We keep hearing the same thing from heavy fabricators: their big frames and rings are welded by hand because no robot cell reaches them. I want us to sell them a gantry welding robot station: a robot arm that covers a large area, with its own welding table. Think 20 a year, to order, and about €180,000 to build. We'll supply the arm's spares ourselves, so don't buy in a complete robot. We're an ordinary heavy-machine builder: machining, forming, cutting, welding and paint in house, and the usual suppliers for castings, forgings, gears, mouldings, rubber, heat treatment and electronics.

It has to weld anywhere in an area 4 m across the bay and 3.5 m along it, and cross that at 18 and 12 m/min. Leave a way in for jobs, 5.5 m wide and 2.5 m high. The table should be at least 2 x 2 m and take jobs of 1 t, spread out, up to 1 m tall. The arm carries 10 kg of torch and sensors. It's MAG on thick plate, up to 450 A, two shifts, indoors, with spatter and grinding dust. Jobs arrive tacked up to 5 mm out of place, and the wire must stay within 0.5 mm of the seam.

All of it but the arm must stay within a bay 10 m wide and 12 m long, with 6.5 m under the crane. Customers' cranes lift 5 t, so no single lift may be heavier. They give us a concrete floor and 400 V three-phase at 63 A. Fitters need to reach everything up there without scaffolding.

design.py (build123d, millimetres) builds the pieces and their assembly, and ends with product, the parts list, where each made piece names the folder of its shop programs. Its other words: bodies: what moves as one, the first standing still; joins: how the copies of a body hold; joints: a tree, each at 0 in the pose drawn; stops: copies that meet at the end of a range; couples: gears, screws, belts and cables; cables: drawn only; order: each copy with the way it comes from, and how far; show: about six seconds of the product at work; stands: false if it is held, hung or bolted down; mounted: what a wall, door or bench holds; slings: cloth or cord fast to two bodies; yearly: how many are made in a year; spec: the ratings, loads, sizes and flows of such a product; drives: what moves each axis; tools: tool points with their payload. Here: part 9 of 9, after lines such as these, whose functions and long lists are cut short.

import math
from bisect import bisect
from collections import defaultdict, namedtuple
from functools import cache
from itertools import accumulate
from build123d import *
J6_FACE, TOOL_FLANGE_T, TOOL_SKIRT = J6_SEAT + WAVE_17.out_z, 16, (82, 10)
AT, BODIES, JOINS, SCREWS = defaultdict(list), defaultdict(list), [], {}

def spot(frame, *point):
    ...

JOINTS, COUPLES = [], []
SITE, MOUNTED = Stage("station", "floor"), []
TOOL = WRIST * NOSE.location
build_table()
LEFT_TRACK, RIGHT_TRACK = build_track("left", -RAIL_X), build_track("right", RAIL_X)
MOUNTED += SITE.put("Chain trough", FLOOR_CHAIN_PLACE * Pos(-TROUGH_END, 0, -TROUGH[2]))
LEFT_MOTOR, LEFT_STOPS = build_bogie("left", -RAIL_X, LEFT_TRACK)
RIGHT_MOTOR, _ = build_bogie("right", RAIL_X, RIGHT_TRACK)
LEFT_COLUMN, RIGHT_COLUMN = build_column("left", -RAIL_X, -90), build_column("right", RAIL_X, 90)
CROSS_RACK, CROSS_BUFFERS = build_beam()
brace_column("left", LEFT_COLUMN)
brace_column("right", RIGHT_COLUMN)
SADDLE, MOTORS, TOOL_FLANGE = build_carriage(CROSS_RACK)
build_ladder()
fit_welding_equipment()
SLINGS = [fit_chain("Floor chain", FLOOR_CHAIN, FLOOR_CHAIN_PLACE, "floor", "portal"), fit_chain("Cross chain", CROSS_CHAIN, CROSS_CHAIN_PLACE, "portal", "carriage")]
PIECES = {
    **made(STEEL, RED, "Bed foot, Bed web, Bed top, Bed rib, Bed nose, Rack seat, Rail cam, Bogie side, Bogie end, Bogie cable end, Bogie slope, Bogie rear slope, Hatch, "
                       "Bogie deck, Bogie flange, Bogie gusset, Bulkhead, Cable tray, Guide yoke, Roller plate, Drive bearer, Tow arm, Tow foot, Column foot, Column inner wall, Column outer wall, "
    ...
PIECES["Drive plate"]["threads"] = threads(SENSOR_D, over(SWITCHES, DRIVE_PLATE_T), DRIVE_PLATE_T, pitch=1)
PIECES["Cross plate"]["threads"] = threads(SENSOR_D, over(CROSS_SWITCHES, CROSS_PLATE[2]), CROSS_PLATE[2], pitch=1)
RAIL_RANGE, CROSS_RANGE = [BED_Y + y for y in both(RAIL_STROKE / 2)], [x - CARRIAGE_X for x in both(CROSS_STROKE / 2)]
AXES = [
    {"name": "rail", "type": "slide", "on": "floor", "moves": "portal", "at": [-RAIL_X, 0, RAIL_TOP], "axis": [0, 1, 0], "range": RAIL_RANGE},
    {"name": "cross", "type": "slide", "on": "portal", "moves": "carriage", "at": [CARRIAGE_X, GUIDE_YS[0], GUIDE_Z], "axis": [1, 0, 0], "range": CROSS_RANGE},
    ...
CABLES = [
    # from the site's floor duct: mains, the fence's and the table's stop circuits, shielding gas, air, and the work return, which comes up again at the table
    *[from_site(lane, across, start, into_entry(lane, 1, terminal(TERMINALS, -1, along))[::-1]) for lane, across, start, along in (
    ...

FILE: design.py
product = {
    "name": "Gantry welding robot station",
    "yearly": 20,
    "pieces": PIECES,
    "bodies": dict(BODIES),
    "joins": JOINS,  # welds are MAG fillet and butt welds, and stud welds; the beads aren't drawn
    "joints": AXES + JOINTS,
    "couples": COUPLES,
    "stops": [*({"joint": "rail", "at": end, "between": list(pair)} for end, pair in zip(RAIL_RANGE[::-1], LEFT_STOPS)),
              *({"joint": "cross", "at": end, "between": [buffer, *SADDLE]} for end, buffer in zip(CROSS_RANGE, CROSS_BUFFERS))],
    "slings": SLINGS,  # each energy chain is screwed to two bodies and rolls on its links between them
    "drives": [  # the 130 motors turn up to 4500 rpm, the smaller ones up to 6000
        {"joint": "rail", "by": LEFT_MOTOR, "rated": 2650, "peak": 8000, "speed": 250, "brake": True},  # the drive's current limit, within what gearbox and rack bear
        {"joint": "rail", "by": RIGHT_MOTOR, "rated": 2650, "peak": 8000, "speed": 250, "brake": True},
        {"joint": "cross", "by": MOTORS["cross"], "rated": 1000, "peak": 3000, "speed": 333, "brake": True},
        {"joint": "J1", "by": MOTORS["J1"], "rated": 1450, "peak": 3900, "speed": 150, "brake": True},
        {"joint": "J2", "by": MOTORS["J2"], "rated": 1450, "peak": 3900, "speed": 150, "brake": True},
        {"joint": "J3", "by": MOTORS["J3"], "rated": 490, "peak": 1400, "speed": 160, "brake": True},
        {"joint": "J4", "by": MOTORS["J4"], "rated": 70, "peak": 210, "speed": 330, "brake": True},
        {"joint": "J5", "by": MOTORS["J5"], "rated": 40, "peak": 82, "speed": 330, "brake": True},
        {"joint": "J6", "by": MOTORS["J6"], "rated": 16, "peak": 34, "speed": 550, "brake": True, "with": "J5"}],
    "tools": [{"on": TOOL_FLANGE[0], "at": spot(TOOL, 0, 0, J6_FACE + TOOL_FLANGE_T), "payload_kg": 10}],
    "cables": CABLES,
    "order": SITE.steps,
    "stands": False,
    "mounted": MOUNTED,  # on the site's anchors, which aren't drawn
    "show": [
        {"move": {"cross": 478, "rail": -13, "J1": -25, "J3": -6, "J5": 14, "J6": -30}, "seconds": 0.7},
        {"light": True, "seconds": 0.2},
        *[{"move": {"cross": cross, "rail": rail, "J1": turn, "J6": turn}, "seconds": 0.6, "steady": True} for cross, rail, turn in ((318, -115, 0), (215, -276, 25), (191, -464, 50))],
        {"move": {"J2": 25, "J3": 10, "J5": -10}, "seconds": 0.5},
        {"move": {"cross": 2000, "rail": 1200, "J1": -20, "J4": 40, "J6": 170}, "seconds": 1.2},
        {"move": {"cross": -600, "rail": 300, "J1": -40, "J2": 15, "J3": 5, "J4": -20, "J6": -170}, "seconds": 1.2},
        {"move": {"cross": 0, "rail": 0, "J1": 0, "J4": 0, "J5": 0, "J6": 0}, "seconds": 0.6},
        {"move": {"J2": 0, "J3": 0}, "seconds": 0.4}],
    "spec": {"grams": 14_000_000, "volts": 400},
}
